# Tethered pipe inspection crawler

## Who needs it and why
Drain and sewer service firms look for cracks, roots and bad joints in pipes that nobody can enter. They need a crawler on a tether, with a camera that can be raised and turned. Their crews work from a van and do their own repairs.

## Where it works
- Round concrete pipes of 400 mm bore and more. The bore is known before each run.
- Camera on the pipe's axis in 500 and 600 mm pipes, and within 50 mm of it in 400 mm pipes.
- Goes down a 600 mm round manhole on a rope.
- Sewage, grit and silt. IP68, at 3 m of water.
- Passes over 40 mm of debris.

## What it must do
- Drive at 0.2 m/s or more, and pull 50 N of cable drag on wet concrete.
- Look ahead, and square at the wall all round the pipe; a full circle within 15 s.
- Bring its own light.
- Be found from the surface with the crews' 512 Hz locators.

## Rough handling
- Lowered from above, with a jerk of 300 N.
- Hauled out backwards with 800 N, drives dead.
- No more than 18 kg.

## What it connects to
- The firms' existing reels: 12 mm tether, 48 V, 150 W at most, one data pair.

## Service
- Parts that wear are changed in the crew's own workshop, with hand tools and a small press.

## Business
- 60 a year.
- A middle-priced product: cost matters, but a crawler lost in a pipe costs more.
- We are a small maker of inspection equipment. We have CNC mills and lathes and an assembly bench, and suppliers for sheet metal, castings, mouldings, printed parts, extrusions, rubber, heat treatment, coatings and circuit boards.

## Design

**What the pipe and the rope demand**

1. **Load cases.** The design mass is 14 kg, or 137 N. The 300 N jerk comes from above, and the 800 N haul is shared by two points at the tail, 400 N each. Water at 3 m presses with 0.03 MPa, so sealing matters more than wall strength.

2. **Wheels before tracks.** A flat track touches a round pipe only along its outer edge. I take four pneumatic tyres, 170 x 50 mm, with 226 mm track and 240 mm wheelbase. They lift the hull 50 mm. In a 400 mm pipe they stand on their outer shoulders, 136.4 mm from the middle and 8 mm up, so the pipe's axis lies √(200² − 136.4²) + 8 = 154 mm above the wheels' ground line.

**Driving four wheels from a narrow hull**

3. **Motors lengthwise.** The hull is 158 mm wide and 136 mm inside. A crosswise gearmotor is 112 mm long with 29 mm of shaft: 141 mm, too long even alone. Two 42 mm motors lie side by side instead, 2 mm apart. Mitre gears turn the front axles, and 05B chains the rear ones. Steering is by speed difference.

4. **Torque.** On a flat floor, at friction 0.7, the two tyres of one side slip at 0.7 x 69 N x 0.085 m = 4.1 N m. Each drive gives 4 N m rated and 8 N m peak. At 30 rpm the speed is 2π x 0.085 x 0.5 = 0.27 m/s. If one rear wheel jams, the chain pulls 8 N m / 18 mm = 445 N.

5. **Reverse.** Drive torque then lifts the tail. The weight resists about 137 N x 64 mm = 8.8 N m about the front axle, or 10 N m at the 16 kg that the pieces add up to, so the controller limits the two drives to 8 N m together, and stops them if its tilt sensor, an accelerometer on the controller board, shows the tail rising. Under water only about 60 N of weight is left. It resists less than 60 N x 64 mm = 3.8 N m, as the water lifts mostly at the hull and tyres, over 100 mm behind the front axle; there the sensor alone keeps the tail down, and that is to be tested. A lower limit for flooded pipes has to be worked out. There is no brake: the gearboxes must turn backwards when the crawler is hauled out.

6. **Axle units.** Each 12 mm axle has two 6001 bearings with their middles 16 mm apart. A front wheel carries about 50 N; on its outer shoulder that puts up to 50 x 61/16 = 190 N on the outer bearing. The worst load comes from the mitre gear at peak torque: 8 N m / 16 mm = 500 N on its teeth, and 500 N x 53/16 = 1.7 kN on the inner one, under its static rating of about 2.4 kN. Two double-lip seals face the water on a hardened, ground track, and the wheel's web runs 0.5 mm from the housing to keep grit away.

**Raising the camera without pushing it forward**

7. **Scissor before parallelogram.** With 170 mm links and 121 mm of rise, a parallelogram would shift the head 93 mm along the pipe. The scissor moves it 15 mm. The camera's centre goes from 188 to 309 mm.

8. **Set by hand.** The bore is known before the run, so a lift motor with its seals would earn nothing. Two M5 clamp screws hold the height. The worst jerk comes with the lift down, where the links lie flat and the clamps slide only 0.23 mm per mm of rise: 300 N / 0.23 / 2 = 650 N per clamp. At 4 N m a screw gives about 5 kN; two faces at friction 0.1 hold 1,000 N.

9. **Rolling ends.** The head overhangs, and plain sliders could jam. The links' upper front ends run on ball bearings, which the clamps relieve. The lower ones take the shocks of the run, so they are solid bronze rollers.

**Seeing the whole wall**

10. **Roll and tilt before pan and tilt.** With the camera tilted square to the wall, one roll motor sweeps a whole joint. Pan and tilt would need both axes moving together. Roll is endless, through a 12-way slip ring; tilt goes 92° each way.

11. **Head drives.** Both axes use a 22 mm gearmotor of 316:1 and gears of 18 to 44 teeth, for 30°/s. Silt of 0.15 kg, 36 mm from the tilt axis, needs 0.05 N m; the rest of the rated 0.6 N m is for imbalance and seal friction. A tolerance ring slips at 2.5 N m when the head is knocked. The teeth then carry 2.5 / 0.0176 / cos 20° = 151 N. A 688 bearing beside each pinion takes most of it, because the gearbox is rated for only 50 N.

**Keeping water out, heat and signals moving**

12. **Hull.** At 60 a year a casting would need a pattern and still have every sealing face machined. I mill the frame from 6061 billet, with a screwed floor and two lids. Cords of 2 mm lie in grooves 1.5 mm deep, squeezed by 25 %.

13. **Side plates.** Stainless sheet, 3.04 mm, carries the lift and the towing eyes. At an eye, 400 N / (2 x 5.5 x 3.04 mm²) = 12 MPa.

14. **Electrics.** A potted converter makes 24 V and lies on solid floor, which cools it. Modem and 512 Hz sonde sit under an acetal cover, since metal would weaken the sonde's field. An 8 mm hose, 246 mm long, takes the head's cable from deck to carrier. The driver board's four cables (supply, signals and two motors) cross the gears in an acetal trough. Two lamp boards flank the camera, and a lamp marks the tail.

**How the pieces are made**

- Milled 6061: hull, floor, lids, hatch, brackets, yoke and roll housing. The deepest pockets have 8.5 mm corners for a stout cutter. Outer pieces but the rims are anodised.
- Turned, then milled or drilled: housings, rims, drum; axles, roll shaft and trunnions in 420 stainless, hardened and ground at the seals.
- Laser-cut 304: side plates, links, cheeks, bezel. Link holes are reamed.
- Milled acetal: cover, chain guides, trough.
- Bought: motors, mitre gears, chains, bearings, seals, tyres, slip ring, camera, glass, socket, glands, converter, modem, sonde, tow rope and cable grip.

**Order of assembly**

1. Floor on its dowels, then side plates.
2. Four axle units, from outside; sprockets, shims and gears from inside.
3. Motor unit, slid into mesh; trough, chains, chain guides.
4. Converter, boards, socket, tail lamp; then lids and hatch.
5. Head's cable through the hose into the roll housing; roll drive on its front plate, plugged in before the housing closes; yoke, drum with its tilt drive, face plate.
6. Carrier, links and clamps; hose clamped in its glands.
7. Vacuum test at 0.4 bar, which loads the seals like 4 m of water; then wheels and tow rope.

For service, the floor comes off downward with the motors, once the controller board and chain guides are out.

**Check against the brief**

- 400 mm pipes: met. The eye's top is at 256 mm with the lift down, under a roof at 354 mm.
- Camera height: met. The axis lies at about 217 mm in a 500 mm pipe and 275 mm in a 600 mm pipe, both within reach. In 400 mm the camera is 34 mm above it.
- Manhole: met for the rigid parts, which fit a circle of about 545 mm with the lift down, and of about 560 mm with it fully up. The tow rope and the tether stick out behind and have to be guided past the rim.
- Debris: met for what passes under the hull, which clears 50 mm; driving a wheel over 40 mm is to be tested.
- Speed: met, 0.27 m/s on the flat and 0.24 m/s on the tyres' shoulders in a 400 mm pipe.
- Pull: to be tested on wet concrete, missed in a flooded pipe. The motors give 94 N at rated torque, but 50 N needs friction of 0.36. Hull, tyres and head displace nearly 10 litres, so a submerged crawler has much less grip. At 16 kg it then needs friction of over 0.8; at 0.7 it pulls only 60 N x 0.7 = 42 N. Ballast up to 18 kg would still leave over 0.6: does the buyer need the full 50 N in a flooded pipe? If so, the ballast's place and the crawler's balance have to be worked out.
- View: met, 92° of tilt and a circle in 12 s.
- Light: to be tested.
- Locating: sonde fitted; range to be tested.
- IP68 at 3 m: to be tested. Hull, hose and head are one air space: one valve tests them all, but one leak can flood them all. How long seals, rollers and anodised aluminium last in sewage, grit and silt is to be tested too.
- 300 N jerk: missed. The clamps hold 1.5 times the need on assumed friction, which is to be tested. If they slip, the hull drops by up to 121 mm beside the hands that guide it, so I won't release the crawler until a locking pin on each side holds the lift without friction at its heights for 400, 500 and 600 mm pipes; the pins, and the sheet left round their holes, have to be worked out.
- 800 N haul: eyes met, 12 MPa in shear, where 304 yields at about 120 MPa; the hold of the rope clips and turning the gearboxes backwards are to be tested.
- Mass: met. The design mass is 14 kg; a sum over the pieces comes nearer 16 kg, still under 18.
- Tether: met; the plug takes 12 mm, and its four poles carry the 48 V and the data pair.
- Supply: 5.5 A x 24 V = 132 W, or 147 W through a 90 % converter. To be tested, as little is left, and the tether's own loss comes on top. That loss has to be worked out for the firms' reels, and the drives' current limit lowered if the total passes 150 W.
- Service: met for tyres, seals, chains and axle bearings, which are standard sizes. The bearings on the drive motors' shafts and the lift's upper runners are glued, and need heat as well. To spare the crews that, I supply them ready joined, as a clamp nut with its runner and as a complete motor unit, which is a dear spare.
- Volume: suits 60 a year without tooling. Cost: not costed; the pieces have to be priced before release.

Weak spots that stay open until the plate and a jammed chain have been tested under load:

- The side plate has only 9.85 mm over the lower slot. I estimate that it yields at 520 N a runner, against 300 N when the camera hits an obstacle.
- The chain guides press on the upper run, which is the tight one going forward. A jammed rear wheel with the guide fully lowered stresses its M4 rods to about 380 MPa, so they are of stainless class A2-70, which yields at 450 MPa; the softer A2-50 would yield at 210 MPa.

The model doesn't have these changes yet: it still lacks the lift's locking pins and their holes, and any ballast. It draws the circuit boards bare, so the tilt sensor doesn't show.

design.py (build123d, millimetres) builds the pieces and their assembly, and ends with product, the parts list, where each made piece names the folder of its shop programs. Its other words: bodies: what moves as one, the first standing still; joins: how the copies of a body hold; joints: a tree, each at 0 in the pose drawn; stops: copies that meet at the end of a range; loops: pins that close a linkage; couples: gears, screws, belts and cables; rolls: how it runs on the floor; cables: drawn only; order: each copy with the way it comes from, and how far; show: about six seconds of the product at work; along: threaded on before the wire is fixed; yearly: how many are made in a year; spec: the ratings, loads, sizes and flows of such a product; drives: what moves each axis; tools: tool points with their payload. Part 1 of 4:

FILE: design.py
"""Tethered four-wheel pipe inspection crawler with a scissor lift and a roll-and-tilt camera head."""
from functools import cache
from math import acos, asin, cos, degrees, pi, radians, sin, sqrt, tan

from build123d import *


# x to the right, y forward from the hull's rear face, z up from the floor.
SIDES = (-1, 1)
X, Y, Z = (1, 0, 0), (0, 1, 0), (0, 0, 1)
LEFT, BACK, DOWN = (-1, 0, 0), (0, -1, 0), (0, 0, -1)
PITCH = {2: 0.4, 3: 0.5, 4: 0.7, 5: 0.8, 6: 1.0, 8: 1.25, 10: 1.5, 16: 1.5, 27: 1.5}
CLEAR = {2: 2.4, 3: 3.4, 4: 4.5, 5: 5.5, 6: 6.6}
COUNTERBORE = {2: 4.3, 4: 8}
SHEET = 3.04  # 11 gauge
LEAD_IN, SEAL_LEAD_IN = 0.4, 0.6  # at 45 degrees for metal, at 30 for rubber
PRESS, SLIP = 0.01, 0.03  # interference of bearings and dowels; clearance of what slides on
CORNER = 8.5  # deep milled pockets
BOARD_T = 1.6
GRIND = 0.08  # left on each side of a seal's track
GASKET_T, GASKET_GAP = 2, 1.6  # soft NBR, 40 Shore A: free, and squeezed until the lip beside it seats
BONDED_SEAL_T, CIRCLIP_T, DOWEL_D = 1, 1, 3
GROOVE = {2: (2.7, 1.5, 3.0), 1.5: (2.1, 1.15, 2.3)}  # cord: width, depth, distance from the opening

# Hull
HULL_W, HULL_L, HULL_H, WALL = 158, 350, 70, 11
FLOOR_Z, FLOOR_T = 50, 11
HULL_Z = FLOOR_Z + FLOOR_T
LID_Z = HULL_Z + HULL_H
REAR_LID_T, FRONT_LID_T, SEAM_Y = 10, 8, 176
LID_W, LID_CHAMFER = HULL_W - 0.5, 0.6  # lids and floor go in freely between the side plates
DECK_Z, FRONT_DECK_Z = LID_Z + REAR_LID_T, LID_Z + FRONT_LID_T
INSIDE_X = HULL_W / 2 - WALL
RIB_Y, RIB_T = (165, 192), 15  # cross rib under the lids' seam
BAY = (-INSIDE_X, WALL, INSIDE_X, HULL_L - WALL)
REAR_BAY, FRONT_BAY = (-INSIDE_X, WALL, INSIDE_X, RIB_Y[0]), (-INSIDE_X, RIB_Y[1], INSIDE_X, HULL_L - WALL)
EDGE = 4
END_ROW = [32.5 * k for k in range(-2, 3)]
REAR_LID_SCREWS = [(x, EDGE) for x in END_ROW] + [(x, SEAM_Y - EDGE) for x in (-45, 0, 45)]
FRONT_LID_SCREWS = [(36 * k, 185) for k in range(-2, 3)] + [(s * (HULL_W / 2 - EDGE), y) for s in SIDES for y in (240, 295)] + [(x, HULL_L - EDGE) for x in END_ROW if x]
FLOOR_SCREWS = [(x, y) for y in (EDGE, HULL_L - EDGE) for x in END_ROW] + [(s * (HULL_W / 2 - EDGE), y) for s in SIDES for y in (62, 108, 145, 198, 250, 305)]
WALL_SCREWS = [(y, z) for y in (156, 328) for z in (76, 112)]
FLOOR_DOWELS = [(s * (HULL_W / 2 - EDGE), 222) for s in SIDES]  # they bring the motors back to the axles when the floor has been off
WALL_POCKETS, WALL_POCKET_DEPTH = [(68, 77, 148, 118), (164, 77, 244, 118)], 7.5
# The floor is solid under the converter, which it cools; the long pockets give the chains room to sag
FLOOR_POCKETS, FLOOR_POCKET_DEPTH = [(-44, 108, 44, 208), (-66, 248, 66, 297), (-38, 299, 38, 310), (-38, 326, 38, 337), (-67.5, 60, -56.5, 244), (56.5, 60, 67.5, 244)], 8
REAR_LID_POCKET, FRONT_LID_POCKETS = (-22, 20, 50, 126), [(-66, 195, 66, 244), (-66, 288, 66, 336)]
REAR_LID_WEB, FRONT_LID_WEB = 4.5, 3

# Rear face and deck fittings
SOCKET_Z, SOCKET_FLANGE, SOCKET_PITCH, SOCKET_HOLE = 109, 38, 29.4, 22  # flange, screws and panel cut-out of the bought IP68 socket
SOCKET_SCREWS = [(a * SOCKET_PITCH / 2, SOCKET_Z + b * SOCKET_PITCH / 2) for a in SIDES for b in SIDES]
LAMP_AT, LAMP_HOLE = (-51, 112), 10.5
SOCKET_RING, LAMP_RING = 25, 14
GLAND_AT, VALVE_AT = (-52, 69), (-42, 100)
GLAND_H, GLAND_THREAD = 25, 10

# Faceted cover and gear hatch
COVER_X, COVER_Y, COVER_W, COVER_L, COVER_H = 14, 73, 67, 120, 51
COVER_FACET, COVER_CORNER, COVER_WALL = 10, 8, 7
COVER_ROOM, COVER_LIP, COVER_LIP_R = (41, COVER_L - 2 * COVER_WALL), (57, 110), 10  # the lip seats on the lid, with the gasket unbroken round it
COVER_SCREWS, INSERT_D, INSERT_L = [(s * (COVER_ROOM[0] + COVER_LIP[0]) / 4, y) for s in SIDES for y in (-44, 0, 44)], 4, 6
LIP_PLAY = 0.3
BLEED_AT = (-5.5, 46)
MODEM_X, MODEM_W, SONDE_X, UNIT_PITCH = 10, 20, -10.5, 84  # under the cover
COVER_PORT = (SONDE_X, 27, 14)
SONDE_Y, SONDE_PITCH = -17, 58
HATCH_Y, HATCH_W, HATCH_L, HATCH_H = 266, 100, 40, 11.5
HATCH_OPENING, HATCH_LIP = (80, 26), 2
HATCH_SCREWS = [(a * 45, b * 15) for a in SIDES for b in SIDES]

# Wheels
TYRE_R, TYRE_W, TYRE_X, TREAD_PITCHES, MOULD_SEAM = 85, 50, 113, 24, 0.3
AXLE_Z, REAR_Y, WHEELBASE = TYRE_R, 36, 240
FRONT_Y = REAR_Y + WHEELBASE
RIM_D, RIM_HALF, RIM_WALL, RIM_FLANGE_D, BEAD_D = 80, 16, 2.5, 90, 79.5
VALVE_WAY = 7
RIM_PCD, RIM_HOLE, INNER_WEB, OUTER_WEB, HUB_D, HUB_L = 52, 18, 5, 3, 22, 20

# Axle units
AXLE_D, COLLAR_D, KEY, KEYWAY_W, KEYWAY_TO, KEYSEAT = 12, 17, 4, 4.06, 7.8, 2.5  # DIN 6885 keys
BEARING_X, BEARING_D, BEARING_W, SLEEVE_L = 71, 28, 8, 8  # 6001
COLLAR_X = BEARING_X + 2 * BEARING_W + SLEEVE_L
HUB_X = TYRE_X - INNER_WEB
AXLE_END, AXLE_THREAD, WHEEL_WASHER_T = HUB_X + HUB_L - 0.5, (5, 10), 1.5  # thread: size, grip
HOUSING_X, SPIGOT_D, HOUSING_PCD, HOUSING_FLANGE, HOUSING_SHOULDER = 68, 36, 47, 5, 24
HOUSING_L = HUB_X - 0.5 - HOUSING_X  # the wheel's web runs close over the nose and keeps grit from the seals
HOUSING_SCREWS = [(HOUSING_PCD / 2 * cos(radians(a)), HOUSING_PCD / 2 * sin(radians(a))) for a in (45, 135, 225, 315)]
SPIGOT_RING_X, RING_RAMP = 74.5, 1  # the mouth of the hull's bore is wider than the O-ring
SEAL_X, SEAL_D, SEAL_W = COLLAR_X + 2, 28, 5  # two in a row, with grease between them
AXLE_TRACK = (COLLAR_X + 1, HUB_X - 1)  # hardened and plunge-ground
BORE_CLIP_GROOVE, AXLE_CLIP_GROOVE = (29.4, 1.3), (11.5, 1.1)  # DIN 472, DIN 471: diameter, width
CHAIN_PITCH, ROLLER_D, CHAIN_PLATE, SPROCKET_TEETH, SPROCKET_L, TOOTH_W, SPROCKET_D = 8, 5, 7.1, 14, 10, 2.7, 39  # ISO 606 05B
TOOTH_RELIEF = (0.8, 3)  # ISO 606 side relief, which leads the chain's inner plates on to the teeth: width, height
SPROCKET_R = CHAIN_PITCH / 2 / sin(pi / SPROCKET_TEETH)
SPROCKET_X = BEARING_X - SLEEVE_L - SPROCKET_L
CHAIN_X = SPROCKET_X + SPROCKET_L - TOOTH_W / 2
MITRE_MODULE, MITRE_TEETH, MITRE_MOUNT, MITRE_L = 1.5, 25, 30, 15.5
MITRE_SHIM, STACK_PLAY = 1, 0.2  # a shim behind each mitre gear, picked in steps of 0.1, sets its mounting distance
MITRE_X = SPROCKET_X - MITRE_SHIM
REAR_CLIP_X = SPROCKET_X - STACK_PLAY - CIRCLIP_T
FRONT_CLIP_X = REAR_CLIP_X - MITRE_SHIM - MITRE_L
FRONT_KEY, REAR_KEY, WHEEL_KEY, MOTOR_KEY = (50, 22), (58, 10), (HUB_X + 9, 14), (20.5, 12)  # middle, length

# Drive motors and electrics in the hull
MOTOR_X, MOTOR_Y, MOTOR_D, MOTOR_L, MOTOR_PILOT, MOTOR_PCD = MITRE_X - MITRE_MOUNT, 232, 42, 112, 28, 35
MOTOR_SCREWS = [(MOTOR_PCD / 2 * cos(radians(a)), MOTOR_PCD / 2 * sin(radians(a))) for a in (45, 135, 225, 315)]
BRACKET_W, BRACKET_H, PILOT_DEPTH, SHAFT_HOLE, MOTOR_SCREW_SINK = 90, 45, 2.5, 20, 4.5
BRACKET_T = FRONT_Y - MITRE_MOUNT - MITRE_SHIM - MOTOR_Y
GEAR_BEARING_D, GEAR_BEARING_W = 24, 6  # 6901, right behind the motor's mitre gear: it takes the teeth's side load and thrust
PILOT_SEAT = MOTOR_PILOT + 0.2  # loose, so that this bearing centres the motor before its screws are tightened
BRACKET_FOOT_X, BRACKET_FOOT_H, BRACKET_FOOT_L = 51, 9, 32
BRACKET_FRONT, BRACKET_MID = MOTOR_Y + BRACKET_T, MOTOR_Y + BRACKET_T / 2
BRACKET_SCREWS = [(s * BRACKET_FOOT_X, y) for s in SIDES for y in (BRACKET_MID, BRACKET_FRONT - BRACKET_FOOT_L + 5)]
BRACKET_DOWELS, BRACKET_DOWEL = [(s * BRACKET_FOOT_X, 228) for s in SIDES], (4, 16)
TROUGH_W, TROUGH_L, TROUGH_H, TROUGH_WALL, TROUGH_SCREW_X = 26, 61, 9, 3, 5
DECK_ROWS = (35, 99)
GUIDE_X, GUIDE_Y, GUIDE_W, GUIDE_L, GUIDE_T, GUIDE_RAMP = 55.5, 138, 21, 46, 10, (7, 2.5)  # chain tensioner, as set for a new chain; it goes 25 lower
GUIDE_Z = AXLE_Z + SPROCKET_R + CHAIN_PLATE / 2
GUIDE_ROD_X, GUIDE_ROD_PITCH, GUIDE_ROD_L, GUIDE_ROD_GRIP = 51, 20, 70, 7
GUIDE_RODS = [(s * GUIDE_ROD_X, GUIDE_Y + t * GUIDE_ROD_PITCH / 2) for s in SIDES for t in SIDES]
CONVERTER_SCREWS = [(s * 30, y) for s in SIDES for y in DECK_ROWS]
CONTROLLER_POSTS = [(s * 45, y) for s in SIDES for y in DECK_ROWS]
CONTROLLER_Y, CONTROLLER_SIZE, POST_H = sum(DECK_ROWS) / 2, (100, 76), 35
DRIVER_Y, DRIVER_SIZE, DRIVER_GAP = 318, (98, 38), 0.5
DRIVER_SCREWS = [(a * 44, b * 14) for a in SIDES for b in SIDES]

# Side plates and scissor lift
PLATE_X = HULL_W / 2 + SHEET
PLATE_TOP, PLATE_STEP, PLATE_FRONT = 167, (122, 153), 345
TAIL_R = (DECK_Z - FLOOR_Z) / 2
EYE_Y, EYE_Z, EYE_D = -36, FLOOR_Z + TAIL_R, 8
PIVOT_Y, PIVOT_Z, LINK_L, LINK_W, LINK_HOLE = 168, 157, 170, 20, 11
LIFT_RISE, LOW_RISE, HIGH_RISE = 78, 38, 159  # at the lowest the buffers meet, with the carrier 3.5 over the hatch
RISES = (LIFT_RISE, LOW_RISE, HIGH_RISE)
RUNNER_DROP = 6  # upper and lower slots lie equally far under their rear pivots, so the carrier stays level; the side plate over its slot bears 500 N
LIFT_ANGLE, LIFT_LOW, LIFT_HIGH = INNER_ANGLES = [degrees(asin((rise - RUNNER_DROP) / LINK_L)) for rise in RISES]
OUTER_ANGLES = [degrees(asin((rise + RUNNER_DROP) / LINK_L)) for rise in RISES]
SPAN, SPAN_LOW, SPAN_HIGH = (LINK_L / 2 * (cos(radians(a)) + cos(radians(b))) for a, b in zip(INNER_ANGLES, OUTER_ANGLES))
CLAMP_Y, CLAMP_Z = PIVOT_Y + LINK_L * cos(radians(LIFT_ANGLE)), PIVOT_Z + LIFT_RISE - RUNNER_DROP
TOP_Y, TOP_Z, SHOE_Y, SHOE_Z = CLAMP_Y - SPAN, PIVOT_Z + LIFT_RISE, PIVOT_Y + SPAN, PIVOT_Z - RUNNER_DROP
CROSS_Y, CROSS_Z = (PIVOT_Y + CLAMP_Y) / 2, (PIVOT_Z + CLAMP_Z) / 2
SET_BACK = round(TOP_Y + SPAN_LOW - PIVOT_Y - LINK_L * cos(radians(LIFT_LOW)), 1)  # of the carrier, at the lowest
INNER_X, OUTER_X, LINK_PLAY, BIG_WASHER = 63.5, 70.5, 0.15, 1.2
SPIGOT_L, FAST_SPIGOT_L, SPACER_BORE = SHEET + 2 * LINK_PLAY, 3, 5.2  # a link turns on the first and is fast on the second
CROSS_SPIGOT_L = 2.7  # it ends inside the thinnest inner link of a lot, so that the sleeve nut always clamps the link
SLEEVE_NUT_HEAD, SLEEVE_NUT_BARREL, SLEEVE_NUT_BORE = (15, 1.8), (7, 8), 7.1  # diameter, length

# The links' front ends roll, so that the overhanging head cannot jam the lift: above on ball bearings, which the clamps relieve; below on solid rollers, which take the shocks of the run
RUNNER_BORE, RUNNER_D, RUNNER_W, RUNNER_STEP, RUNNER_GAP = 8, 12, 3.5, 9.2, 0.25  # MR128; the step bears on its inner ring
SHOE_JOURNAL, SHOE_ROLLER_CHAMFER = RUNNER_BORE - 0.06, 0.3  # a running fit after plating
SLOT_W, SLOT_OVERRUN = RUNNER_D + 0.3, 0.7  # the overrun lets the buffers give by 3
LOW_RUNNER_X = (HULL_W + SHEET - RUNNER_W) / 2
SHOE_D, SHOE_T, SHOE_FLATS = 20, 3, 17
CLAMP_HEAD, CLAMP_HEAD_T = (-24, -7.75, 10, 7.75), 3.8
CLAMP_LEAD_IN = 1.5  # leads the loosened nut into its way in the roll housing as the lift comes down
TONGUE, TONGUE_W, TONGUE_H = (-23, -10), 11.7, 2.6  # behind the runner
BARREL_D, BARREL_L, BARREL_BORE = RUNNER_BORE - SLIP, 8, 8.1  # the clamp nut is tapped through head and barrel, so its screw grips over 2 diameters
CLAMP_FLANGE_D, CLAMP_RECESS, CLAMP_WASHER_T = 19, (13, 1.3), 1.2  # the recess clears the runner; DIN 6796 conical washers

# Carrier
CARRIER_W, CARRIER_Y, CARRIER_TOP, TOP_PLATE_T = 115, 150, 253, 10
CHEEK_X, CHEEK_RIM, CHEEK_SLOPE = CARRIER_W / 2 + SHEET, 12, (10, 36)  # its lower edge slopes down to pass under the slot
TOP_RUNNER_X = CARRIER_W / 2 + RUNNER_GAP
WINDOW_X, WINDOW_Y, EYE_BOLT_Y = 23, (195, 254), 215
BOX_Y, BOX_BOTTOM = 264, 194
BOX_L, BOX_BACK, FRONT_PLATE_T = 69, 6, 19  # the yoke turns 2 or more ahead of the hull at every height
CARRIER_FRONT = BOX_Y + BOX_L + FRONT_PLATE_T
TOP_PLATE_SCREWS = [(y, CARRIER_TOP - TOP_PLATE_T / 2) for y in (156, 186, 259)]
BOX_SCREWS = [(y, z) for y in (275, 315) for z in (202, 248)]
HEAD_GLAND_Z, TRAY_SCREWS = 218.5, [(-45, 209), (-21, 209)]
BUFFER_Y, BUFFER_D, BUFFER_WEB = CARRIER_FRONT - FRONT_PLATE_T / 2, 16, 1.5  # one under the carrier, one over the hull's front wall
BUFFER_H = (BOX_BOTTOM - LIFT_RISE + LOW_RISE - FRONT_DECK_Z) / 2

# Roll drive
ROLL_Z = 228
BOX_H, BOX_MID = CARRIER_TOP - BOX_BOTTOM, (CARRIER_TOP + BOX_BOTTOM) / 2 - ROLL_Z
BOX_ROOM = (-49, BOX_MID - 24.5, 49, BOX_MID + 24.5)
FRONT_PLATE_SCREWS = [(a * 53, BOX_MID + b * 25) for a in SIDES for b in SIDES]
CLAMP_WAY = (4.1, 16.2)
SHAFT_D, SHAFT_BORE, SHAFT_FLAT, SMALL_BEARING_D, SMALL_BEARING_W = 15, 9, 6.9, 24, 5  # 6802, for the tilt
JOURNAL_D, SMALL_SEAT, SHOULDER_BORE, DRUM_SEAL_D, DRUM_SEAL_W = SHAFT_D - 0.02, SMALL_BEARING_D - PRESS, 21, 28, 4  # the head's shafts slide in their bearings
# Each of the head's three shafts runs in two seals with grease between them, on a track of 50 HRC; a 20 degree ramp opens their lips (DIN 3760)
TRACK_D, RAMP_D, RAMP_L, FLANGE_ROOT = 20, 17.6, 3.3, 0.6
ROLL_BEARING_D, ROLL_BEARING_W, ROLL_SHOULDER_BORE, ROLL_SHOULDER = 28, 7, 24, 2  # 6902, with their shoulders between them
ROLL_SEAT, ROLL_SEAL_D, ROLL_SEAL_W, ROLL_SHIM = ROLL_BEARING_D - PRESS, 30, 5, 0.5
NOSE_L, NOSE_GAP = 6, 0.5  # the seals sit in a nose of the front plate; it runs inside the yoke, and the greased gap round it keeps the silt off
NOSE_Y = CARRIER_FRONT + NOSE_L
ROLL_CLIP_GROOVE = (14.3, 1.1)  # DIN 471: diameter, width
GEAR_MODULE, GEAR_TEETH, PINION_TEETH, GEAR_FACE, GEAR_L, PINION_L, BACKLASH = 0.8, 44, 18, 5, 8.5, 10, 0.08
GEAR_HUB, PINION_HUB = (20, SHAFT_D + SLIP), (12, 4.02)  # outside, bore
CLUTCH_ROOT, CLUTCH_W, CLUTCH_GROOVE = 13.5, 6, 6.2  # a tolerance ring under each head gear slips at 2.5 N m and spares teeth and gearbox
CENTRES, HEAD_RATIO = GEAR_MODULE * (GEAR_TEETH + PINION_TEETH) / 2, GEAR_TEETH / PINION_TEETH
HEAD_MOTOR_D, HEAD_MOTOR_L, HEAD_MOTOR_PCD, HEAD_MOTOR_PILOT, MOTOR_PLATE_T = 22, 46, 17, 10, 6.5
HEAD_PILOT_SEAT = HEAD_MOTOR_PILOT + 0.02  # reamed, so that the motor lines up with its pinion's bearing
# A 688 bearing right beside each pinion's teeth takes 110 N of the 151 N at which the tolerance ring slips; the gearbox is left 41 N, with no overhang
PINION_BEARING_BORE, PINION_BEARING_D, PINION_BEARING_W, PINION_RELIEF = 8, 16, 5, 13.5
PINION_JOURNAL, PINION_SEAT, PINION_STEP_D, PINION_STEP = PINION_BEARING_BORE - 0.02, PINION_BEARING_D - PRESS, 10, 0.5
RECESS_Y = BOX_Y + BOX_L + 1.5
ROLL_BEARING_Y = RECESS_Y - PINION_STEP + GEAR_L - GEAR_FACE
ROLL_TRACK = (ROLL_BEARING_Y + ROLL_BEARING_W + RAMP_L, NOSE_Y - 0.2)
ROLL_GEAR_Y = ROLL_BEARING_Y - GEAR_L
BRIDGE_Y, BRIDGE_X, BRIDGE_Z, BRIDGE_BOSS_X, LEG_W = ROLL_GEAR_Y - 12, (-28, 43), (-19.5, 17.5), 17.5, 8
BRIDGE_SCREWS = [(BRIDGE_X[0] + LEG_W / 2, 8), (BRIDGE_X[1] - LEG_W / 2, -8)]
BRIDGE_DOWELS = [(x, -z) for x, z in BRIDGE_SCREWS]
INDEX_D, INDEX_L, MAGNET = 25, 6, (3, 2)  # a magnet on the shaft passes a Hall switch when the camera is upright
MAGNET_SEAT, ROLL_SHAFT_Y = MAGNET[0] + 0.1, BRIDGE_Y - 2 - INDEX_L
SLIP_RING_R, SLIP_RING_TURN, SLIP_RING_POST, ROTOR_D, ROTOR_SLEEVE_L = 18, -40, 10, 6, 6
SLIP_RING_SCREWS = [(s * SLIP_RING_R * cos(radians(SLIP_RING_TURN)), s * SLIP_RING_R * sin(radians(SLIP_RING_TURN))) for s in SIDES]
SLIP_RING_Y, ROTOR_END = BRIDGE_Y - SLIP_RING_POST, ROLL_SHAFT_Y + 1 + ROTOR_SLEEVE_L
ROLL_FLANGE_D, ROLL_FLANGE_T, ROLL_PCD = 40, 6, 30
ROLL_SCREWS = [(ROLL_PCD / 2 * cos(radians(a)), ROLL_PCD / 2 * sin(radians(a))) for a in (45, 135, 225, 315)]
TRAY_W, TRAY_L, TRAY_T, TRAY_POST = 95, BRIDGE_Y + MOTOR_PLATE_T - BOX_Y - BOX_BACK, 2, 2.5
TRAY_Z, TRAY_FEET = ROLL_Z + BRIDGE_Z[0] - TRAY_POST - TRAY_T, [(s * 24, BRIDGE_Y + MOTOR_PLATE_T / 2) for s in SIDES]
HEAD_BOARD_Y, HEAD_BOARD_SIZE = BOX_Y + BOX_BACK + 27, (94, 38)
HEAD_BOARD_SCREWS = [(a * 42.5, b * 14.5) for a in SIDES for b in SIDES]
HALL_AT = (0, ROLL_SHAFT_Y + INDEX_L / 2 - HEAD_BOARD_Y)

# Yoke and camera drum
YOKE_Y, YOKE_W, YOKE_L, YOKE_H, YOKE_BAR, YOKE_GAP = CARRIER_FRONT + 2, 160, 96, 50, 26, 119
YOKE_RECESS, WIRE_WAY_Y = NOSE_Y + NOSE_GAP + ROLL_FLANGE_T - YOKE_Y, 18
ARM_COVER_T, ARM_BEVEL = 4.76, 1.5
ARM_X = YOKE_W / 2 - ARM_COVER_T
ARM_POCKET, ARM_FLOOR_X = (13, -18, 89, 18), 68
ARM_SCREWS = [(y, s * z) for y, z in ((5, 20), (5, 7), (YOKE_L - 5, 20)) for s in SIDES]
TILT_OFFSET = 71
TILT_Y = YOKE_Y + TILT_OFFSET
DRUM_R, DRUM_L, DRUM_CHAMFER, DRUM_FLAT = 43, 116, 7, 26
DRUM_BEARING_X, TRUNNION_END, TRUNNION_FLANGE_D, TRUNNION_FLANGE, TRUNNION_PCD, DRUM_PLAY = 41, 22, 35, 3, 28, 0.15
TRUNNION_SCREWS = [(TRUNNION_PCD / 2 * cos(radians(a)), TRUNNION_PCD / 2 * sin(radians(a))) for a in (45, 135, 225, 315)]
TRUNNION_RING = 17.5
# The tilt's stop lies in the dry: the lug of an arm on the right trunnion meets a ledge at each side of the drum's room
TILT_STOP, STOP_X, STOP_L, STOP_HUB, STOP_REACH, STOP_LUG_W, STOP_TIP_R = 92, 29, 9, 22, 19, 10, 1
STOP_LEDGE = -round(STOP_LUG_W / 2 + (STOP_REACH - STOP_TIP_R) * sin(radians(TILT_STOP - 90)), 2)
DRUM_MOUTH, DRUM_ROOM_X, DRIVE_LEDGE = (-47, -29, 47, 29), DRUM_BEARING_X - 1.5, -22
DRUM_STEPS = [  # box in x and z, and floor, of each step of the room
    (DRUM_MOUTH, 16),
    ((-DRUM_ROOM_X, DRUM_MOUTH[1], DRUM_ROOM_X, DRUM_MOUTH[3]), STOP_LEDGE),
    ((-DRUM_ROOM_X, DRUM_MOUTH[1], STOP_X, DRUM_MOUTH[3]), DRIVE_LEDGE),
    ((-DRUM_ROOM_X, -20, STOP_X, 20), -33),
    ((-DRUM_ROOM_X, -15, DRUM_ROOM_X, 15), -37)]
TILT_GEAR_X, TILT_BRACKET_H, TILT_BRACKET_GRIP = -24.5, 8, 6
TILT_MOTOR_X, STAY_X = TILT_GEAR_X + PINION_L - GEAR_FACE + 0.5 + MOTOR_PLATE_T, TILT_GEAR_X - GEAR_FACE - PINION_STEP
TILT_BRACKET_Z, TILT_BRACKET_END, TILT_TONGUE_W, TILT_TONGUE_R = 23.5, 26.5, 25, 11
TILT_SCREWS = [(x - MOTOR_PLATE_T / 2, s * TILT_BRACKET_Z) for x in (TILT_MOTOR_X, STAY_X) for s in SIDES]
FACE_H, FACE_T, BEZEL_T, BEZEL_OPENING, WINDOW_PITCH, GLASS_D, GLASS_T, APERTURE = 66, 8, 1.9, 24, 32, 30, 3, 19
# The O-ring, not the seat, presses the glass against the bezel: discs from 2.8 to 3.2 thick squeeze it by 15 to 28 %, and none is clamped hard
WINDOW_RING, WINDOW_CORD, WINDOW_GROOVE, GLASS_SEAT_D, GLASS_SEAT = 22, 3, 2.05, GLASS_D + 0.2, GLASS_T + 0.3
WINDOWS = [k * WINDOW_PITCH for k in (-1, 0, 1)]
FACE_SCREWS = [(s * 53.5, z) for s in SIDES for z in (-17, 0, 17)]
BEZEL_SCREWS = [(a * WINDOW_PITCH / 2, b * 10) for a in SIDES for b in SIDES]  # close to the windows, whose rings then lift the bezel by 0.03 at most
CAMERA_POSTS, CAMERA_POST_H = [(a * 15, b * 15) for a in SIDES for b in SIDES], 12
LAMP_BOARD_SIZE, LAMP_BOARD_SCREWS = (22, 54), [(0, -22.5), (0, 22.5)]

# Where the sockets stand on each board, from its middle
CONTROLLER_PLUGS = {"J1": (-31, 31), "J2": (-16, 31), "J3": (-41, 2), "J4": (4, 16), "J5": (-32, -31), "J6": (8, -31), "J7": (13, 32)}
DRIVER_PLUGS = {"J1": (-6, -12.5), "J2": (2, 13), "J3": (-27, -13), "J4": (27, -13)}
HEAD_PLUGS = {"J1": (-28, -13), "J2": (42, 0), "J3": (-25, 13)}
LAMP_PLUG = (-5.5, 14)

# Recovery bridle
ROPE_D, ROPE_LAY, BRIDLE_DROOP, BRIDLE_L, TETHER_D = 4, 28, 11, 135, 12
GRIP_EYE, GRIP_L, GRIP_WIRE, GRIP_DROOP = 120, 100, 2.5, 13  # the bridle tows the tether by a cable grip
CLIP_HEADING, CLIP_LEAN, CLIP_LEGS, SADDLE_TOP = 17, 22, 7.4, 7
CLIP_START, CLIP_PITCH = (77.5, -26), 33


# ---------------------------------------------------------------- features that many pieces share

def facing(point, z, x=None):
    return Plane(origin=point, z_dir=z, x_dir=x).location


def spots(points, out):
    """Places for holes in a face that looks along out."""
    return Locations(*[facing(p, out) for p in points])


def drilled(d, depth):
    Cylinder(d / 2, depth, align=(Align.CENTER, Align.CENTER, Align.MAX), mode=Mode.SUBTRACT)


def coned(d, height):
    Cone(d / 2 - height, d / 2, height, align=(Align.CENTER, Align.CENTER, Align.MAX), mode=Mode.SUBTRACT)


def seat(d, depth):
    """A bore with its lead-in."""
    drilled(d, depth)
    coned(d + 2 * LEAD_IN, LEAD_IN + 0.2)


def seal_seat(d, depth):
    """A bore that rubber slides into."""
    drilled(d, depth)
    Cone(d / 2, d / 2 + SEAL_LEAD_IN, SEAL_LEAD_IN / tan(radians(30)), align=(Align.CENTER, Align.CENTER, Align.MAX), mode=Mode.SUBTRACT)


def tapped(m, grip):
    """A blind thread for a screw that reaches grip deep."""
    drilled(m, grip + 1.6 * PITCH[m])
    drilled(round(m - PITCH[m], 1), grip + 3.2 * PITCH[m])


def sunk(m, depth):
    """A clearance hole for an ISO 10642 screw."""
    drilled(CLEAR[m], depth)
    coned(2.24 * m + 0.04, m)


def turned(*points, root=None, mode=Mode.ADD):
    """Revolves (radius, z) points about z; root: the corner under a flange, which is rounded."""
    with BuildSketch(Plane.XZ, mode=Mode.PRIVATE) as half:
        Polygon(*points, align=None)
        if root:
            fillet(half.vertices().sort_by_distance(root)[0], FLANGE_ROOT)
    revolve(half.sketch, Axis.Z, mode=mode)


def rod(d, z0, z1, mode=Mode.ADD):
    with Locations((0, 0, (z0 + z1) / 2)):
        Cylinder(d / 2, abs(z1 - z0), mode=mode)


def hexagon(af, z0, z1, mode=Mode.ADD, turn=0):
    with BuildSketch(Plane.XY.offset(z0), mode=Mode.PRIVATE) as flats:
        RegularPolygon(af / 2, 6, major_radius=False, rotation=turn)
    extrude(flats.sketch, z1 - z0, mode=mode)


def panel(box, radius, grow=0):
    """A rounded rectangle (u0, v0, u1, v1)."""
    u0, v0, u1, v1 = box
    with BuildSketch(mode=Mode.PRIVATE) as face:
        with Locations(((u0 + u1) / 2, (v0 + v1) / 2)):
            RectangleRounded(u1 - u0 + 2 * grow, v1 - v0 + 2 * grow, radius + grow)
    return face.sketch


def centred(width, height):
    return -width / 2, -height / 2, width / 2, height / 2


def pocket(plane, box, radius, depth):
    extrude(plane * panel(box, radius), depth, dir=-plane.z_dir, mode=Mode.SUBTRACT)


def seal_groove(plane, box, cord):
    """The O-ring groove round an opening."""
    width, depth, away = GROOVE[cord]
    with BuildSketch(mode=Mode.PRIVATE) as track:
        add(panel(box, CORNER, away + width / 2))
        add(panel(box, CORNER, away - width / 2), mode=Mode.SUBTRACT)
    extrude(plane * track.sketch, depth, dir=-plane.z_dir, mode=Mode.SUBTRACT)


def ring_groove(place, bore):
    """The face groove for a round O-ring of 1.5 mm cord."""
    width, depth, _ = GROOVE[1.5]
    with BuildSketch(mode=Mode.PRIVATE) as track:
        Circle((bore + 1.5 + width) / 2)
        Circle((bore + 1.5 - width) / 2, mode=Mode.SUBTRACT)
    extrude(Plane(place) * track.sketch, depth, dir=-Plane(place).z_dir, mode=Mode.SUBTRACT)


def keyway(z0, z1):
    with Locations((KEYWAY_TO / 2, 0, (z0 + z1) / 2)):
        Box(KEYWAY_TO, KEYWAY_W, z1 - z0, mode=Mode.SUBTRACT)


def keyseat(middle, length):
    with BuildSketch(Plane((AXLE_D / 2 - KEYSEAT, 0, middle), Z, X), mode=Mode.PRIVATE) as slot:
        SlotOverall(length, KEY)
    extrude(slot.sketch, KEY, mode=Mode.SUBTRACT)


def involute(module, teeth, backlash, radius):
    """Half the angle that a 20 degree tooth takes at a radius."""
    pitch_r = module * teeth / 2
    roll = acos(min(1, pitch_r * cos(radians(20)) / radius))
    return (pi * module / 2 - backlash) / 2 / pitch_r + tan(radians(20)) - radians(20) - tan(roll) + roll


def gear_outline(teeth):
    pitch_r = GEAR_MODULE * teeth / 2
    root, tip = pitch_r - 1.25 * GEAR_MODULE, pitch_r + GEAR_MODULE
    foot = max(root + 0.2, pitch_r * cos(radians(20)))

    def at(k, way, r):
        a = 2 * pi * k / teeth + way * involute(GEAR_MODULE, teeth, BACKLASH, r)
        return r * cos(a), r * sin(a)

    with BuildSketch(mode=Mode.PRIVATE) as outline:
        with BuildLine():
            for k in range(teeth):
                Line(at(k, -1, root), at(k, -1, foot))
                ThreePointArc(at(k, -1, foot), at(k, -1, pitch_r), at(k, -1, tip))
                Line(at(k, -1, tip), at(k, 1, tip))
                ThreePointArc(at(k, 1, tip), at(k, 1, pitch_r), at(k, 1, foot))
                Polyline(at(k, 1, foot), at(k, 1, root), at(k + 1, -1, root))
        make_face()
    return outline.sketch


def side_face(side, x):
    """The plane at side * x that looks outward; handed() fits a (y, z) box to it."""
    return Plane((side * x, 0, 0), (0, side, 0), (side, 0, 0))


def handed(box, side):
    u0, v0, u1, v1 = box
    return box if side > 0 else (-u1, v0, -u0, v1)


def rear_face(y):
    """A plane in x and z that looks backward."""
    return Plane((0, y, 0), X, BACK)


# ---------------------------------------------------------------- hull

def make_hull():
    with BuildPart() as hull:
        Box(HULL_W, HULL_L, HULL_H, align=(Align.CENTER, Align.MIN, Align.MIN))
        top = Plane.XY.offset(HULL_H)
        extrude(panel(BAY, CORNER), HULL_H - RIB_T, mode=Mode.SUBTRACT)
        for bay in (REAR_BAY, FRONT_BAY):
            pocket(top, bay, CORNER, RIB_T)
            seal_groove(top, bay, 2)
        with spots([(x, y, HULL_H) for x, y in REAR_LID_SCREWS], Z):
            tapped(3, 16 - REAR_LID_T)
        with spots([(x, y, HULL_H) for x, y in FRONT_LID_SCREWS], Z):
            tapped(3, 16 - FRONT_LID_T)
        with spots([(x, y, 0) for x, y in FLOOR_SCREWS], DOWN):
            tapped(3, 16 - FLOOR_T)
        with spots([(x, y, 0) for x, y in FLOOR_DOWELS], DOWN):
            drilled(DOWEL_D + SLIP, 5.5)
        for side in SIDES:
            x, out, z = side * HULL_W / 2, (side, 0, 0), AXLE_Z - HULL_Z
            with spots([(x, y, z) for y in (REAR_Y, FRONT_Y)], out):
                drilled(SPIGOT_D, WALL + 1)
                Cone(SPIGOT_D / 2, SPIGOT_D / 2 + RING_RAMP, RING_RAMP / tan(radians(30)), align=(Align.CENTER, Align.CENTER, Align.MAX), mode=Mode.SUBTRACT)
            with spots([(x, y + u, z + v) for y in (REAR_Y, FRONT_Y) for u, v in HOUSING_SCREWS], out):
                tapped(4, 6)
            with spots([(x, y, v - HULL_Z) for y, v in WALL_SCREWS], out):
                tapped(4, 7)
            for y0, z0, y1, z1 in WALL_POCKETS:
                pocket(side_face(side, HULL_W / 2), handed((y0, z0 - HULL_Z, y1, z1 - HULL_Z), side), CORNER, WALL_POCKET_DEPTH)
        for x, z, d, ring in ((0, SOCKET_Z, SOCKET_HOLE, SOCKET_RING), (*LAMP_AT, LAMP_HOLE, LAMP_RING)):
            with spots([(x, 0, z - HULL_Z)], BACK):
                drilled(d, WALL + 1)
            ring_groove(facing((x, 0, z - HULL_Z), BACK), ring)
        with spots([(x, 0, z - HULL_Z) for x, z in SOCKET_SCREWS], BACK):
            tapped(3, 5)
    return hull.part


def make_floor():
    with BuildPart() as floor:
        Box(LID_W, HULL_L, FLOOR_T, align=(Align.CENTER, Align.MIN, Align.MIN))
        chamfer(floor.edges().group_by(Axis.Z)[-1], LID_CHAMFER)
        top = Plane.XY.offset(FLOOR_T)
        seal_groove(top, BAY, 2)
        for box in FLOOR_POCKETS:
            pocket(top, box, 5 if min(box[2] - box[0], box[3] - box[1]) < 20 else CORNER, FLOOR_POCKET_DEPTH)
        with spots([(x, y, 0) for x, y in FLOOR_SCREWS], DOWN):
            sunk(3, FLOOR_T)
        with spots([(x, y, FLOOR_T) for x, y in CONVERTER_SCREWS + CONTROLLER_POSTS + [(x, DRIVER_Y + y) for x, y in DRIVER_SCREWS]], Z):
            tapped(3, 6)
        with spots([(x, y, FLOOR_T) for x, y in BRACKET_SCREWS + GUIDE_RODS], Z):
            tapped(4, GUIDE_ROD_GRIP)
        with spots([(x, y, FLOOR_T) for x, y in FLOOR_DOWELS], Z):
            drilled(DOWEL_D - PRESS, 5.5)
        with spots([(x, y, FLOOR_T) for x, y in BRACKET_DOWELS], Z):
            drilled(BRACKET_DOWEL[0] - PRESS, 7.5)
    return floor.part


def make_rear_lid():
    with BuildPart() as lid:
        Box(LID_W, SEAM_Y, REAR_LID_T, align=(Align.CENTER, Align.MIN, Align.MIN))
        chamfer(lid.edges().group_by(Axis.Z)[0], LID_CHAMFER)
        extrude(panel(REAR_LID_POCKET, CORNER), REAR_LID_T - REAR_LID_WEB, mode=Mode.SUBTRACT)
        with spots([(x, y, REAR_LID_T) for x, y in REAR_LID_SCREWS], Z):
            sunk(3, REAR_LID_T)
        with Locations(GLAND_AT):
            Hole(16 / 2)
        with Locations(VALVE_AT):
            Hole(8 / 2)
        with Locations((COVER_X, COVER_Y)):
            with Locations(*COVER_SCREWS):
                Hole(CLEAR[3] / 2)
            with Locations(*[(MODEM_X, s * UNIT_PITCH / 2) for s in SIDES], *[(SONDE_X, SONDE_Y + s * SONDE_PITCH / 2) for s in SIDES]):
                Hole(3 / 2)
            with Locations(COVER_PORT[:2]):
                Hole(COVER_PORT[2] / 2)
    return lid.part


def make_front_lid():
    with BuildPart() as lid:
        with Locations((0, SEAM_Y + 0.2, 0)):
            Box(LID_W, HULL_L - SEAM_Y - 0.2, FRONT_LID_T, align=(Align.CENTER, Align.MIN, Align.MIN))
        chamfer(lid.edges().group_by(Axis.Z)[0], LID_CHAMFER)
        for box in FRONT_LID_POCKETS:
            extrude(panel(box, CORNER), FRONT_LID_T - FRONT_LID_WEB, mode=Mode.SUBTRACT)
        pocket(Plane((0, HATCH_Y, FRONT_LID_T)), centred(*HATCH_OPENING), CORNER, FRONT_LID_T)
        with spots([(x, y, FRONT_LID_T) for x, y in FRONT_LID_SCREWS], Z):
            sunk(3, FRONT_LID_T)
        with spots([(x, HATCH_Y + y, FRONT_LID_T) for x, y in HATCH_SCREWS], Z):
            tapped(3, 16 - HATCH_H)
        with spots([(0, BUFFER_Y - SET_BACK, FRONT_LID_T)], Z):
            tapped(3, 6 - BUFFER_WEB)
    return lid.part


def make_cover():
    with BuildPart() as cover:
        Box(COVER_W, COVER_L, COVER_H, align=(Align.CENTER, Align.CENTER, Align.MIN))
        chamfer(cover.edges().group_by(Axis.Z)[-1], COVER_FACET)
        with BuildSketch() as plan:
            Rectangle(COVER_W, COVER_L)
            chamfer(plan.vertices(), COVER_CORNER)
        extrude(amount=COVER_H, mode=Mode.INTERSECT)
        with BuildSketch():
            Rectangle(COVER_W, COVER_L)
            RectangleRounded(*COVER_LIP, COVER_LIP_R, mode=Mode.SUBTRACT)
        extrude(amount=GASKET_GAP, mode=Mode.SUBTRACT)
        extrude(panel(centred(*COVER_ROOM), CORNER), COVER_H - COVER_WALL, mode=Mode.SUBTRACT)
        with spots([(x, y, 0) for x, y in COVER_SCREWS], DOWN):
            drilled(INSERT_D, INSERT_L + 1.5)
        with spots([(*BLEED_AT, COVER_H)], Z):
            drilled(3, COVER_WALL)
    return cover.part


def make_cover_gasket():
    with BuildPart() as gasket:
        with BuildSketch():
            RectangleRounded(COVER_W + 11, COVER_L + 4, 4)
            add(panel(centred(*COVER_LIP), COVER_LIP_R, LIP_PLAY), mode=Mode.SUBTRACT)
        extrude(amount=GASKET_T)
    return gasket.part


def make_hatch():
    with BuildPart() as hatch:
        extrude(Plane.XY.offset(GASKET_GAP) * panel(centred(HATCH_W, HATCH_L), 3), HATCH_H - GASKET_GAP)
        extrude(panel(centred(*HATCH_OPENING), CORNER, HATCH_LIP), GASKET_GAP)
        extrude(panel(centred(*HATCH_OPENING), CORNER), HATCH_H - 3, mode=Mode.SUBTRACT)
        with spots([(x, y, HATCH_H) for x, y in HATCH_SCREWS], Z):
            sunk(3, HATCH_H)
    return hatch.part


def make_hatch_gasket():
    with BuildPart() as gasket:
        with BuildSketch():
            RectangleRounded(HATCH_W + 8, HATCH_L + 14, 4)
            add(panel(centred(*HATCH_OPENING), CORNER, HATCH_LIP + LIP_PLAY), mode=Mode.SUBTRACT)
            with Locations(*HATCH_SCREWS):
                Circle(CLEAR[3] / 2, mode=Mode.SUBTRACT)
        extrude(amount=GASKET_T)
    return gasket.part


def slider_slot(y, z, tail):
    """The track of a runner, from a rear pivot at y, z; at the lift's highest it ends tail behind the runner's middle."""
    rear, front = SPAN_HIGH - tail, SPAN_LOW + RUNNER_D / 2 + SLOT_OVERRUN
    with Locations((y + (rear + front) / 2, z - RUNNER_DROP)):
        SlotOverall(front - rear, SLOT_W, mode=Mode.SUBTRACT)


def make_side_plate():
    """Drawn in the crawler's y and z."""
    with BuildPart() as plate:
        with BuildSketch() as flat:
            with BuildLine():
                Polyline((0, DECK_Z), (PLATE_STEP[0], DECK_Z), (PLATE_STEP[1], PLATE_TOP), (PLATE_FRONT, PLATE_TOP), (HULL_L, DECK_Z), (HULL_L, FLOOR_Z), (0, FLOOR_Z))
                ThreePointArc((0, FLOOR_Z), (-TAIL_R, EYE_Z), (0, DECK_Z))
            make_face()
            fillet(flat.vertices().filter_by_position(Axis.X, 1, HULL_L), 4)
            with Locations((REAR_Y, AXLE_Z), (FRONT_Y, AXLE_Z)):
                Circle(SPIGOT_D / 2 + RING_RAMP + 0.2, mode=Mode.SUBTRACT)  # the housing's O-ring passes untouched
                with Locations(*HOUSING_SCREWS):
                    Circle(CLEAR[4] / 2, mode=Mode.SUBTRACT)
            with Locations(*WALL_SCREWS):
                Circle(CLEAR[4] / 2, mode=Mode.SUBTRACT)
            with Locations((PIVOT_Y, PIVOT_Z)):
                Circle(5.3 / 2, mode=Mode.SUBTRACT)
            with Locations((EYE_Y, EYE_Z)):
                Circle(EYE_D / 2, mode=Mode.SUBTRACT)
            for box in WALL_POCKETS:  # the hull's pockets drain through these
                add(panel(box, CORNER), mode=Mode.SUBTRACT)
            slider_slot(PIVOT_Y, PIVOT_Z, RUNNER_D / 2 + SLOT_OVERRUN)
        extrude(amount=SHEET)
    return plate.part


# ---------------------------------------------------------------- axles and wheels; z is the distance from the crawler's middle

def make_bearing_housing():
    x0, x1, flange, r = HOUSING_X, HOUSING_X + HOUSING_L, PLATE_X + HOUSING_FLANGE, SPIGOT_D / 2 - 0.02
    width, depth, _ = GROOVE[2]
    clip, bore, shoulder = BEARING_X - 0.1, (BEARING_D + 0.01) / 2, HOUSING_SHOULDER / 2  # the outer rings slide in, already on their axle
    with BuildPart() as housing:
        turned((BEARING_D / 2 + 0.5, x0), (r - 0.8, x0), (r, x0 + 1.5), (r, PLATE_X), (28.5, PLATE_X), (28.5, flange - 0.5), (28, flange), (17, flange), (17, x1 - 0.5), (16.5, x1),
               (SEAL_D / 2 + 0.5, x1), (SEAL_D / 2, x1 - 0.8), (SEAL_D / 2, SEAL_X), (shoulder, SEAL_X), (shoulder, COLLAR_X), (bore, COLLAR_X), (bore, x0 + 0.5))
        rod(BORE_CLIP_GROOVE[0], clip - BORE_CLIP_GROOVE[1], clip, Mode.SUBTRACT)
        turned((r - depth, SPIGOT_RING_X - width / 2), (r + 1, SPIGOT_RING_X - width / 2), (r + 1, SPIGOT_RING_X + width / 2), (r - depth, SPIGOT_RING_X + width / 2), mode=Mode.SUBTRACT)
        with Locations(*HOUSING_SCREWS):
            Hole(CLEAR[4] / 2, x1)
    return housing.part

def axle(clip_x, key):
    r, journal, end = (AXLE_D - SLIP) / 2, (AXLE_D + PRESS) / 2, clip_x - 2
    root, (a, b) = AXLE_CLIP_GROOVE[0] / 2, (clip_x + CIRCLIP_T - AXLE_CLIP_GROOVE[1], clip_x + CIRCLIP_T)
    with BuildPart() as shaft:
        turned((0, end), (r - 0.5, end), (r, end + 0.5), (r, a), (root, a), (root, b), (r, b), (r, BEARING_X - 1.5), (journal, BEARING_X - 1), (journal, COLLAR_X),
               (COLLAR_D / 2 - 0.5, COLLAR_X), (COLLAR_D / 2, AXLE_TRACK[0]), (COLLAR_D / 2, AXLE_TRACK[1]), (COLLAR_D / 2 - 0.5, HUB_X), (r, HUB_X), (r, AXLE_END - 0.5), (r - 0.5, AXLE_END), (0, AXLE_END))
        keyseat(*key)
        keyseat(*WHEEL_KEY)
        with Locations((0, 0, AXLE_END)):
            tapped(*AXLE_THREAD)
    return shaft.part


def make_front_axle():
    return axle(FRONT_CLIP_X, FRONT_KEY)


def make_rear_axle():
    return axle(REAR_CLIP_X, REAR_KEY)


def make_axle_sleeve():
    with BuildPart() as sleeve:
        turned((6.35, 0), (8, 0), (8, SLEEVE_L), (6.05, SLEEVE_L), (6.05, 0.3))
    return sleeve.part


def make_sprocket():
    teeth_z = SPROCKET_L - TOOTH_W
    seat_r = ROLLER_D / 2 + 0.06
    tip, (relief_w, relief_h) = SPROCKET_D / 2, TOOTH_RELIEF
    with BuildPart() as sprocket:
        turned((AXLE_D / 2, 0), (11.5, 0), (12, 0.5), (12, teeth_z), (tip - relief_h, teeth_z), (tip, teeth_z + relief_w), (tip, SPROCKET_L - relief_w), (tip - relief_h, SPROCKET_L),
               (AXLE_D / 2 + LEAD_IN, SPROCKET_L), (AXLE_D / 2, SPROCKET_L - LEAD_IN))
        with BuildSketch(Plane.XY.offset(teeth_z)):
            with PolarLocations(SPROCKET_R, SPROCKET_TEETH):
                Circle(seat_r)
                flank = radians(32)
                Polygon(*[(-seat_r * sin(flank) + run * cos(flank), s * (seat_r * cos(flank) + run * sin(flank))) for s, run in ((-1, 0), (-1, 5), (1, 5), (1, 0))], align=None)
        extrude(amount=TOOTH_W, mode=Mode.SUBTRACT)
        keyway(0, SPROCKET_L)
    return sprocket.part


def rim_dish(web, way):
    """Web, barrel and flange of a rim half, from the split plane; ends at the web's other face."""
    r, out = RIM_D / 2, RIM_HALF + RIM_WALL
    points = [(r, 0), (r, RIM_HALF), (RIM_FLANGE_D / 2, RIM_HALF), (RIM_FLANGE_D / 2, out - 0.5), (RIM_FLANGE_D / 2 - 0.5, out), (r - RIM_WALL + 1, out), (r - RIM_WALL, out - 1), (r - RIM_WALL, web)]
    return [(radius, way * z) for radius, z in points]


def make_inner_rim():
    z0, bore, hub = HUB_X - TYRE_X, AXLE_D / 2, HUB_D / 2 - SLIP
    with BuildPart() as rim:
        turned(*rim_dish(INNER_WEB, -1), (bore + LEAD_IN, z0), (bore, z0 + LEAD_IN), (bore, z0 + HUB_L), (hub - 0.5, z0 + HUB_L), (hub, z0 + HUB_L - 0.5), (hub, 0))
        keyway(z0, z0 + HUB_L)
        with PolarLocations(RIM_PCD / 2, 5):
            Hole(RIM_HOLE / 2)
        with PolarLocations(RIM_PCD / 2, 5, 36):
            Hole(4 / 2)
    return rim.part


def make_outer_rim():
    with BuildPart() as rim:
        turned(*rim_dish(OUTER_WEB, 1), (HUB_D / 2, OUTER_WEB), (HUB_D / 2, LEAD_IN), (HUB_D / 2 + LEAD_IN, 0))
        with PolarLocations(RIM_PCD / 2, 5):
            Hole(RIM_HOLE / 2)
        with PolarLocations(RIM_PCD / 2, 5, 36):
            Hole(CLEAR[4] / 2)
        with Locations((RIM_D / 2 - 3, 0, 0)):  # way for the tube's valve
            Box(12, VALVE_WAY, VALVE_WAY, align=(Align.CENTER, Align.CENTER, Align.MIN), mode=Mode.SUBTRACT)
    return rim.part


def casing(wall, bore):
    """The section of the tyre's casing, wall inside its outer face."""
    bead, half = bore / 2, TYRE_W / 2 - wall
    lip, shoulder = (RIM_FLANGE_D / 2 + 0.5 + wall / 2, RIM_HALF - wall), (TYRE_R - 11 - 0.6 * wall, half - 1.5 + 0.2 * wall)
    flip = lambda p: (p[0], -p[1])
    with BuildSketch(Plane.XZ, mode=Mode.PRIVATE) as section:
        with BuildLine():
            Polyline(flip(lip), (bead, -lip[1]), (bead, lip[1]), lip)
            ThreePointArc(lip, (64, half), shoulder)
            ThreePointArc(shoulder, (TYRE_R - 2.5 - wall, 0), flip(shoulder))
            ThreePointArc(flip(shoulder), (64, -half), flip(lip))
        make_face()
    return section.sketch


def make_tyre():
    """Diamond tread, with the mould's seam round its crown and whiskers on its shoulders."""
    step, edge = 360 / TREAD_PITCHES, TYRE_W / 2 - 1.6
    with BuildPart() as band:
        with BuildSketch(Plane.XZ):
            with BuildLine():
                ThreePointArc((TYRE_R - 8, -edge), (TYRE_R - MOULD_SEAM, 0), (TYRE_R - 8, edge))
                Line((TYRE_R - 8, edge), (TYRE_R - 12, edge))
                ThreePointArc((TYRE_R - 12, edge), (TYRE_R - 3.5, 0), (TYRE_R - 12, -edge))
                Line((TYRE_R - 12, -edge), (TYRE_R - 8, -edge))
            make_face()
        revolve(axis=Axis.Z)

    def mirrored(*quarter):
        half = [*quarter, *[(-u, v) for u, v in quarter[::-1]]]
        return half + [(-u, -v) for u, v in half]

    diamond = mirrored((8, 0.6), (0.6, 7.6))
    tied_blocks = mirrored((9.6, 0.5), (0.7, 7.2), (0.7, 13.4), (8.6, 19.8), (8.6, 26))  # middle diamond, tie bars and shoulder blocks
    with BuildPart() as pitch:
        with BuildSketch(Plane.YZ.offset(60)):
            Polygon(*tied_blocks, align=None)
        extrude(amount=30)
        with BuildSketch(Plane.YZ.rotated((0, 0, step / 2)).offset(60)):
            with Locations((0, -10.3), (0, 10.3)):
                Polygon(*diamond, align=None)
        extrude(amount=30)
        add(band.part, rotation=(0, 0, 180), mode=Mode.INTERSECT)
        for u in (-6.3, 6.3):
            for z, way, length in ((20.5, (0.68, u / 60, 0.73), 10.5), (-20.5, (0.68, 0.55, -0.48), 10)):
                with BuildSketch(Plane((TYRE_R - 8.6, u, z), z_dir=way)):
                    RegularPolygon(0.85, 6)
                extrude(amount=length)
    with BuildPart() as tyre:
        revolve(casing(0, BEAD_D), Axis.Z)
        revolve(casing(4, BEAD_D), Axis.Z, mode=Mode.SUBTRACT)
        turned((TYRE_R - 3, -MOULD_SEAM), (TYRE_R, -MOULD_SEAM), (TYRE_R, MOULD_SEAM), (TYRE_R - 3, MOULD_SEAM))
        add([lug.rotate(Axis.Z, k * step, transform=True) for k in range(TREAD_PITCHES) for lug in pitch.solids()])
    return tyre.part


def make_inner_tube():
    with BuildPart() as tube:
        revolve(casing(4, RIM_D), Axis.Z)
        revolve(casing(5, RIM_D + 2), Axis.Z, mode=Mode.SUBTRACT)
        with BuildLine():
            stem = FilletPolyline((RIM_D / 2 + 0.6, 0, 3.5), (RIM_PCD / 2 + 2, 0, 3.5), (RIM_PCD / 2 + 2, 0, 15), radius=5)
        with BuildSketch(Plane(stem @ 0, z_dir=stem % 0)):
            Circle(3)
        sweep()
        with Locations((RIM_PCD / 2 + 2, 0, 19)):
            Cylinder(4.5, 8)
    return tube.part


def make_chain():
    """In its own plane, from the rear sprocket's centre toward the front one's."""
    half, run = SPROCKET_TEETH // 2, WHEELBASE // CHAIN_PITCH
    arc = [(SPROCKET_R * sin(pi * k / half), SPROCKET_R * cos(pi * k / half)) for k in range(half)]
    upper = [(CHAIN_PITCH * k, SPROCKET_R) for k in range(run)] + [(WHEELBASE + u, v) for u, v in arc]
    pins = upper + [(WHEELBASE - u, -v) for u, v in upper]
    links = [Location(((a[0] + b[0]) / 2, (a[1] + b[1]) / 2), (Vector(b) - Vector(a)).get_signed_angle(Vector(X))) for a, b in zip(pins, pins[1:] + pins[:1])]
    with BuildPart() as chain:
        for z, thick, share in ((1.5, 0.9, links[::2]), (-2.4, 0.9, links[::2]), (2.4, 0.9, links[1::2]), (-3.3, 0.9, links[1::2])):
            with BuildSketch(Plane.XY.offset(z)):
                with Locations(*share):
                    SlotCenterToCenter(CHAIN_PITCH, CHAIN_PLATE)
            extrude(amount=thick)
        with Locations(*pins):
            Cylinder(ROLLER_D / 2, 3)
            Cylinder(2.3 / 2, 7.8)
    return chain.part


def make_chain_guide():
    """The tensioner's shoe, drawn from the side; z runs outward. It is clamped between nuts on two rods, and bears on the chain's upper run."""
    half, (ramp_l, ramp_h) = GUIDE_L / 2, GUIDE_RAMP
    with BuildPart() as guide:
        with BuildSketch():
            with BuildLine():
                FilletPolyline((-half, GUIDE_T), (-half, ramp_h), (ramp_l - half, 0), (half - ramp_l, 0), (half, ramp_h), (half, GUIDE_T), radius=(1, 1, 10, 10, 1, 1), close=True)
            make_face()
        extrude(amount=GUIDE_W / 2, both=True)
        with spots([(s * GUIDE_ROD_PITCH / 2, GUIDE_T, GUIDE_ROD_X - GUIDE_X) for s in SIDES], Y):
            drilled(4.2, GUIDE_T)
    return guide.part


def make_mitre_gear():
    """From the hub's back toward the cone's apex."""
    m, pitch_r, k = MITRE_MODULE, MITRE_MODULE * MITRE_TEETH / 2, sqrt(0.5)
    apex, small = Vector(0, 0, MITRE_MOUNT), 0.72
    virtual = MITRE_TEETH / k

    def on_back_cone(height, way=0):
        r = m * virtual / 2 + height
        a = way * involute(m, virtual, 0.14, r)
        out = r * cos(a) - m * virtual / 2
        return Vector(r * sin(a), pitch_r + out * k, MITRE_MOUNT - pitch_r + out * k)

    root = on_back_cone(-1.25 * m)
    toe = apex + (root - apex) * small
    heights = (-1.5 * m, -0.6 * m, 0, 0.5 * m, m)
    heel = [on_back_cone(h, -1) for h in heights] + [on_back_cone(h, 1) for h in heights[::-1]]
    tooth = Solid.make_loft([Wire.make_polygon([apex + (p - apex) * f for p in heel]) for f in (0.995, small + 0.005)], ruled=True)
    with BuildPart() as gear:
        turned((AXLE_D / 2 + 0.01, 0), (14, 0), (14, root.Z - 1.5), (root.Y - 1.5, root.Z - 1.5), (root.Y, root.Z), (toe.Y, toe.Z), (toe.Y - 1.2, MITRE_L), (AXLE_D / 2 + 0.01, MITRE_L))
        with PolarLocations(0, MITRE_TEETH):
            add(tooth)
        keyway(0, MITRE_L)
        with spots([(14, 0, 4.5)], X):
            drilled(4, 8)
    return gear.part
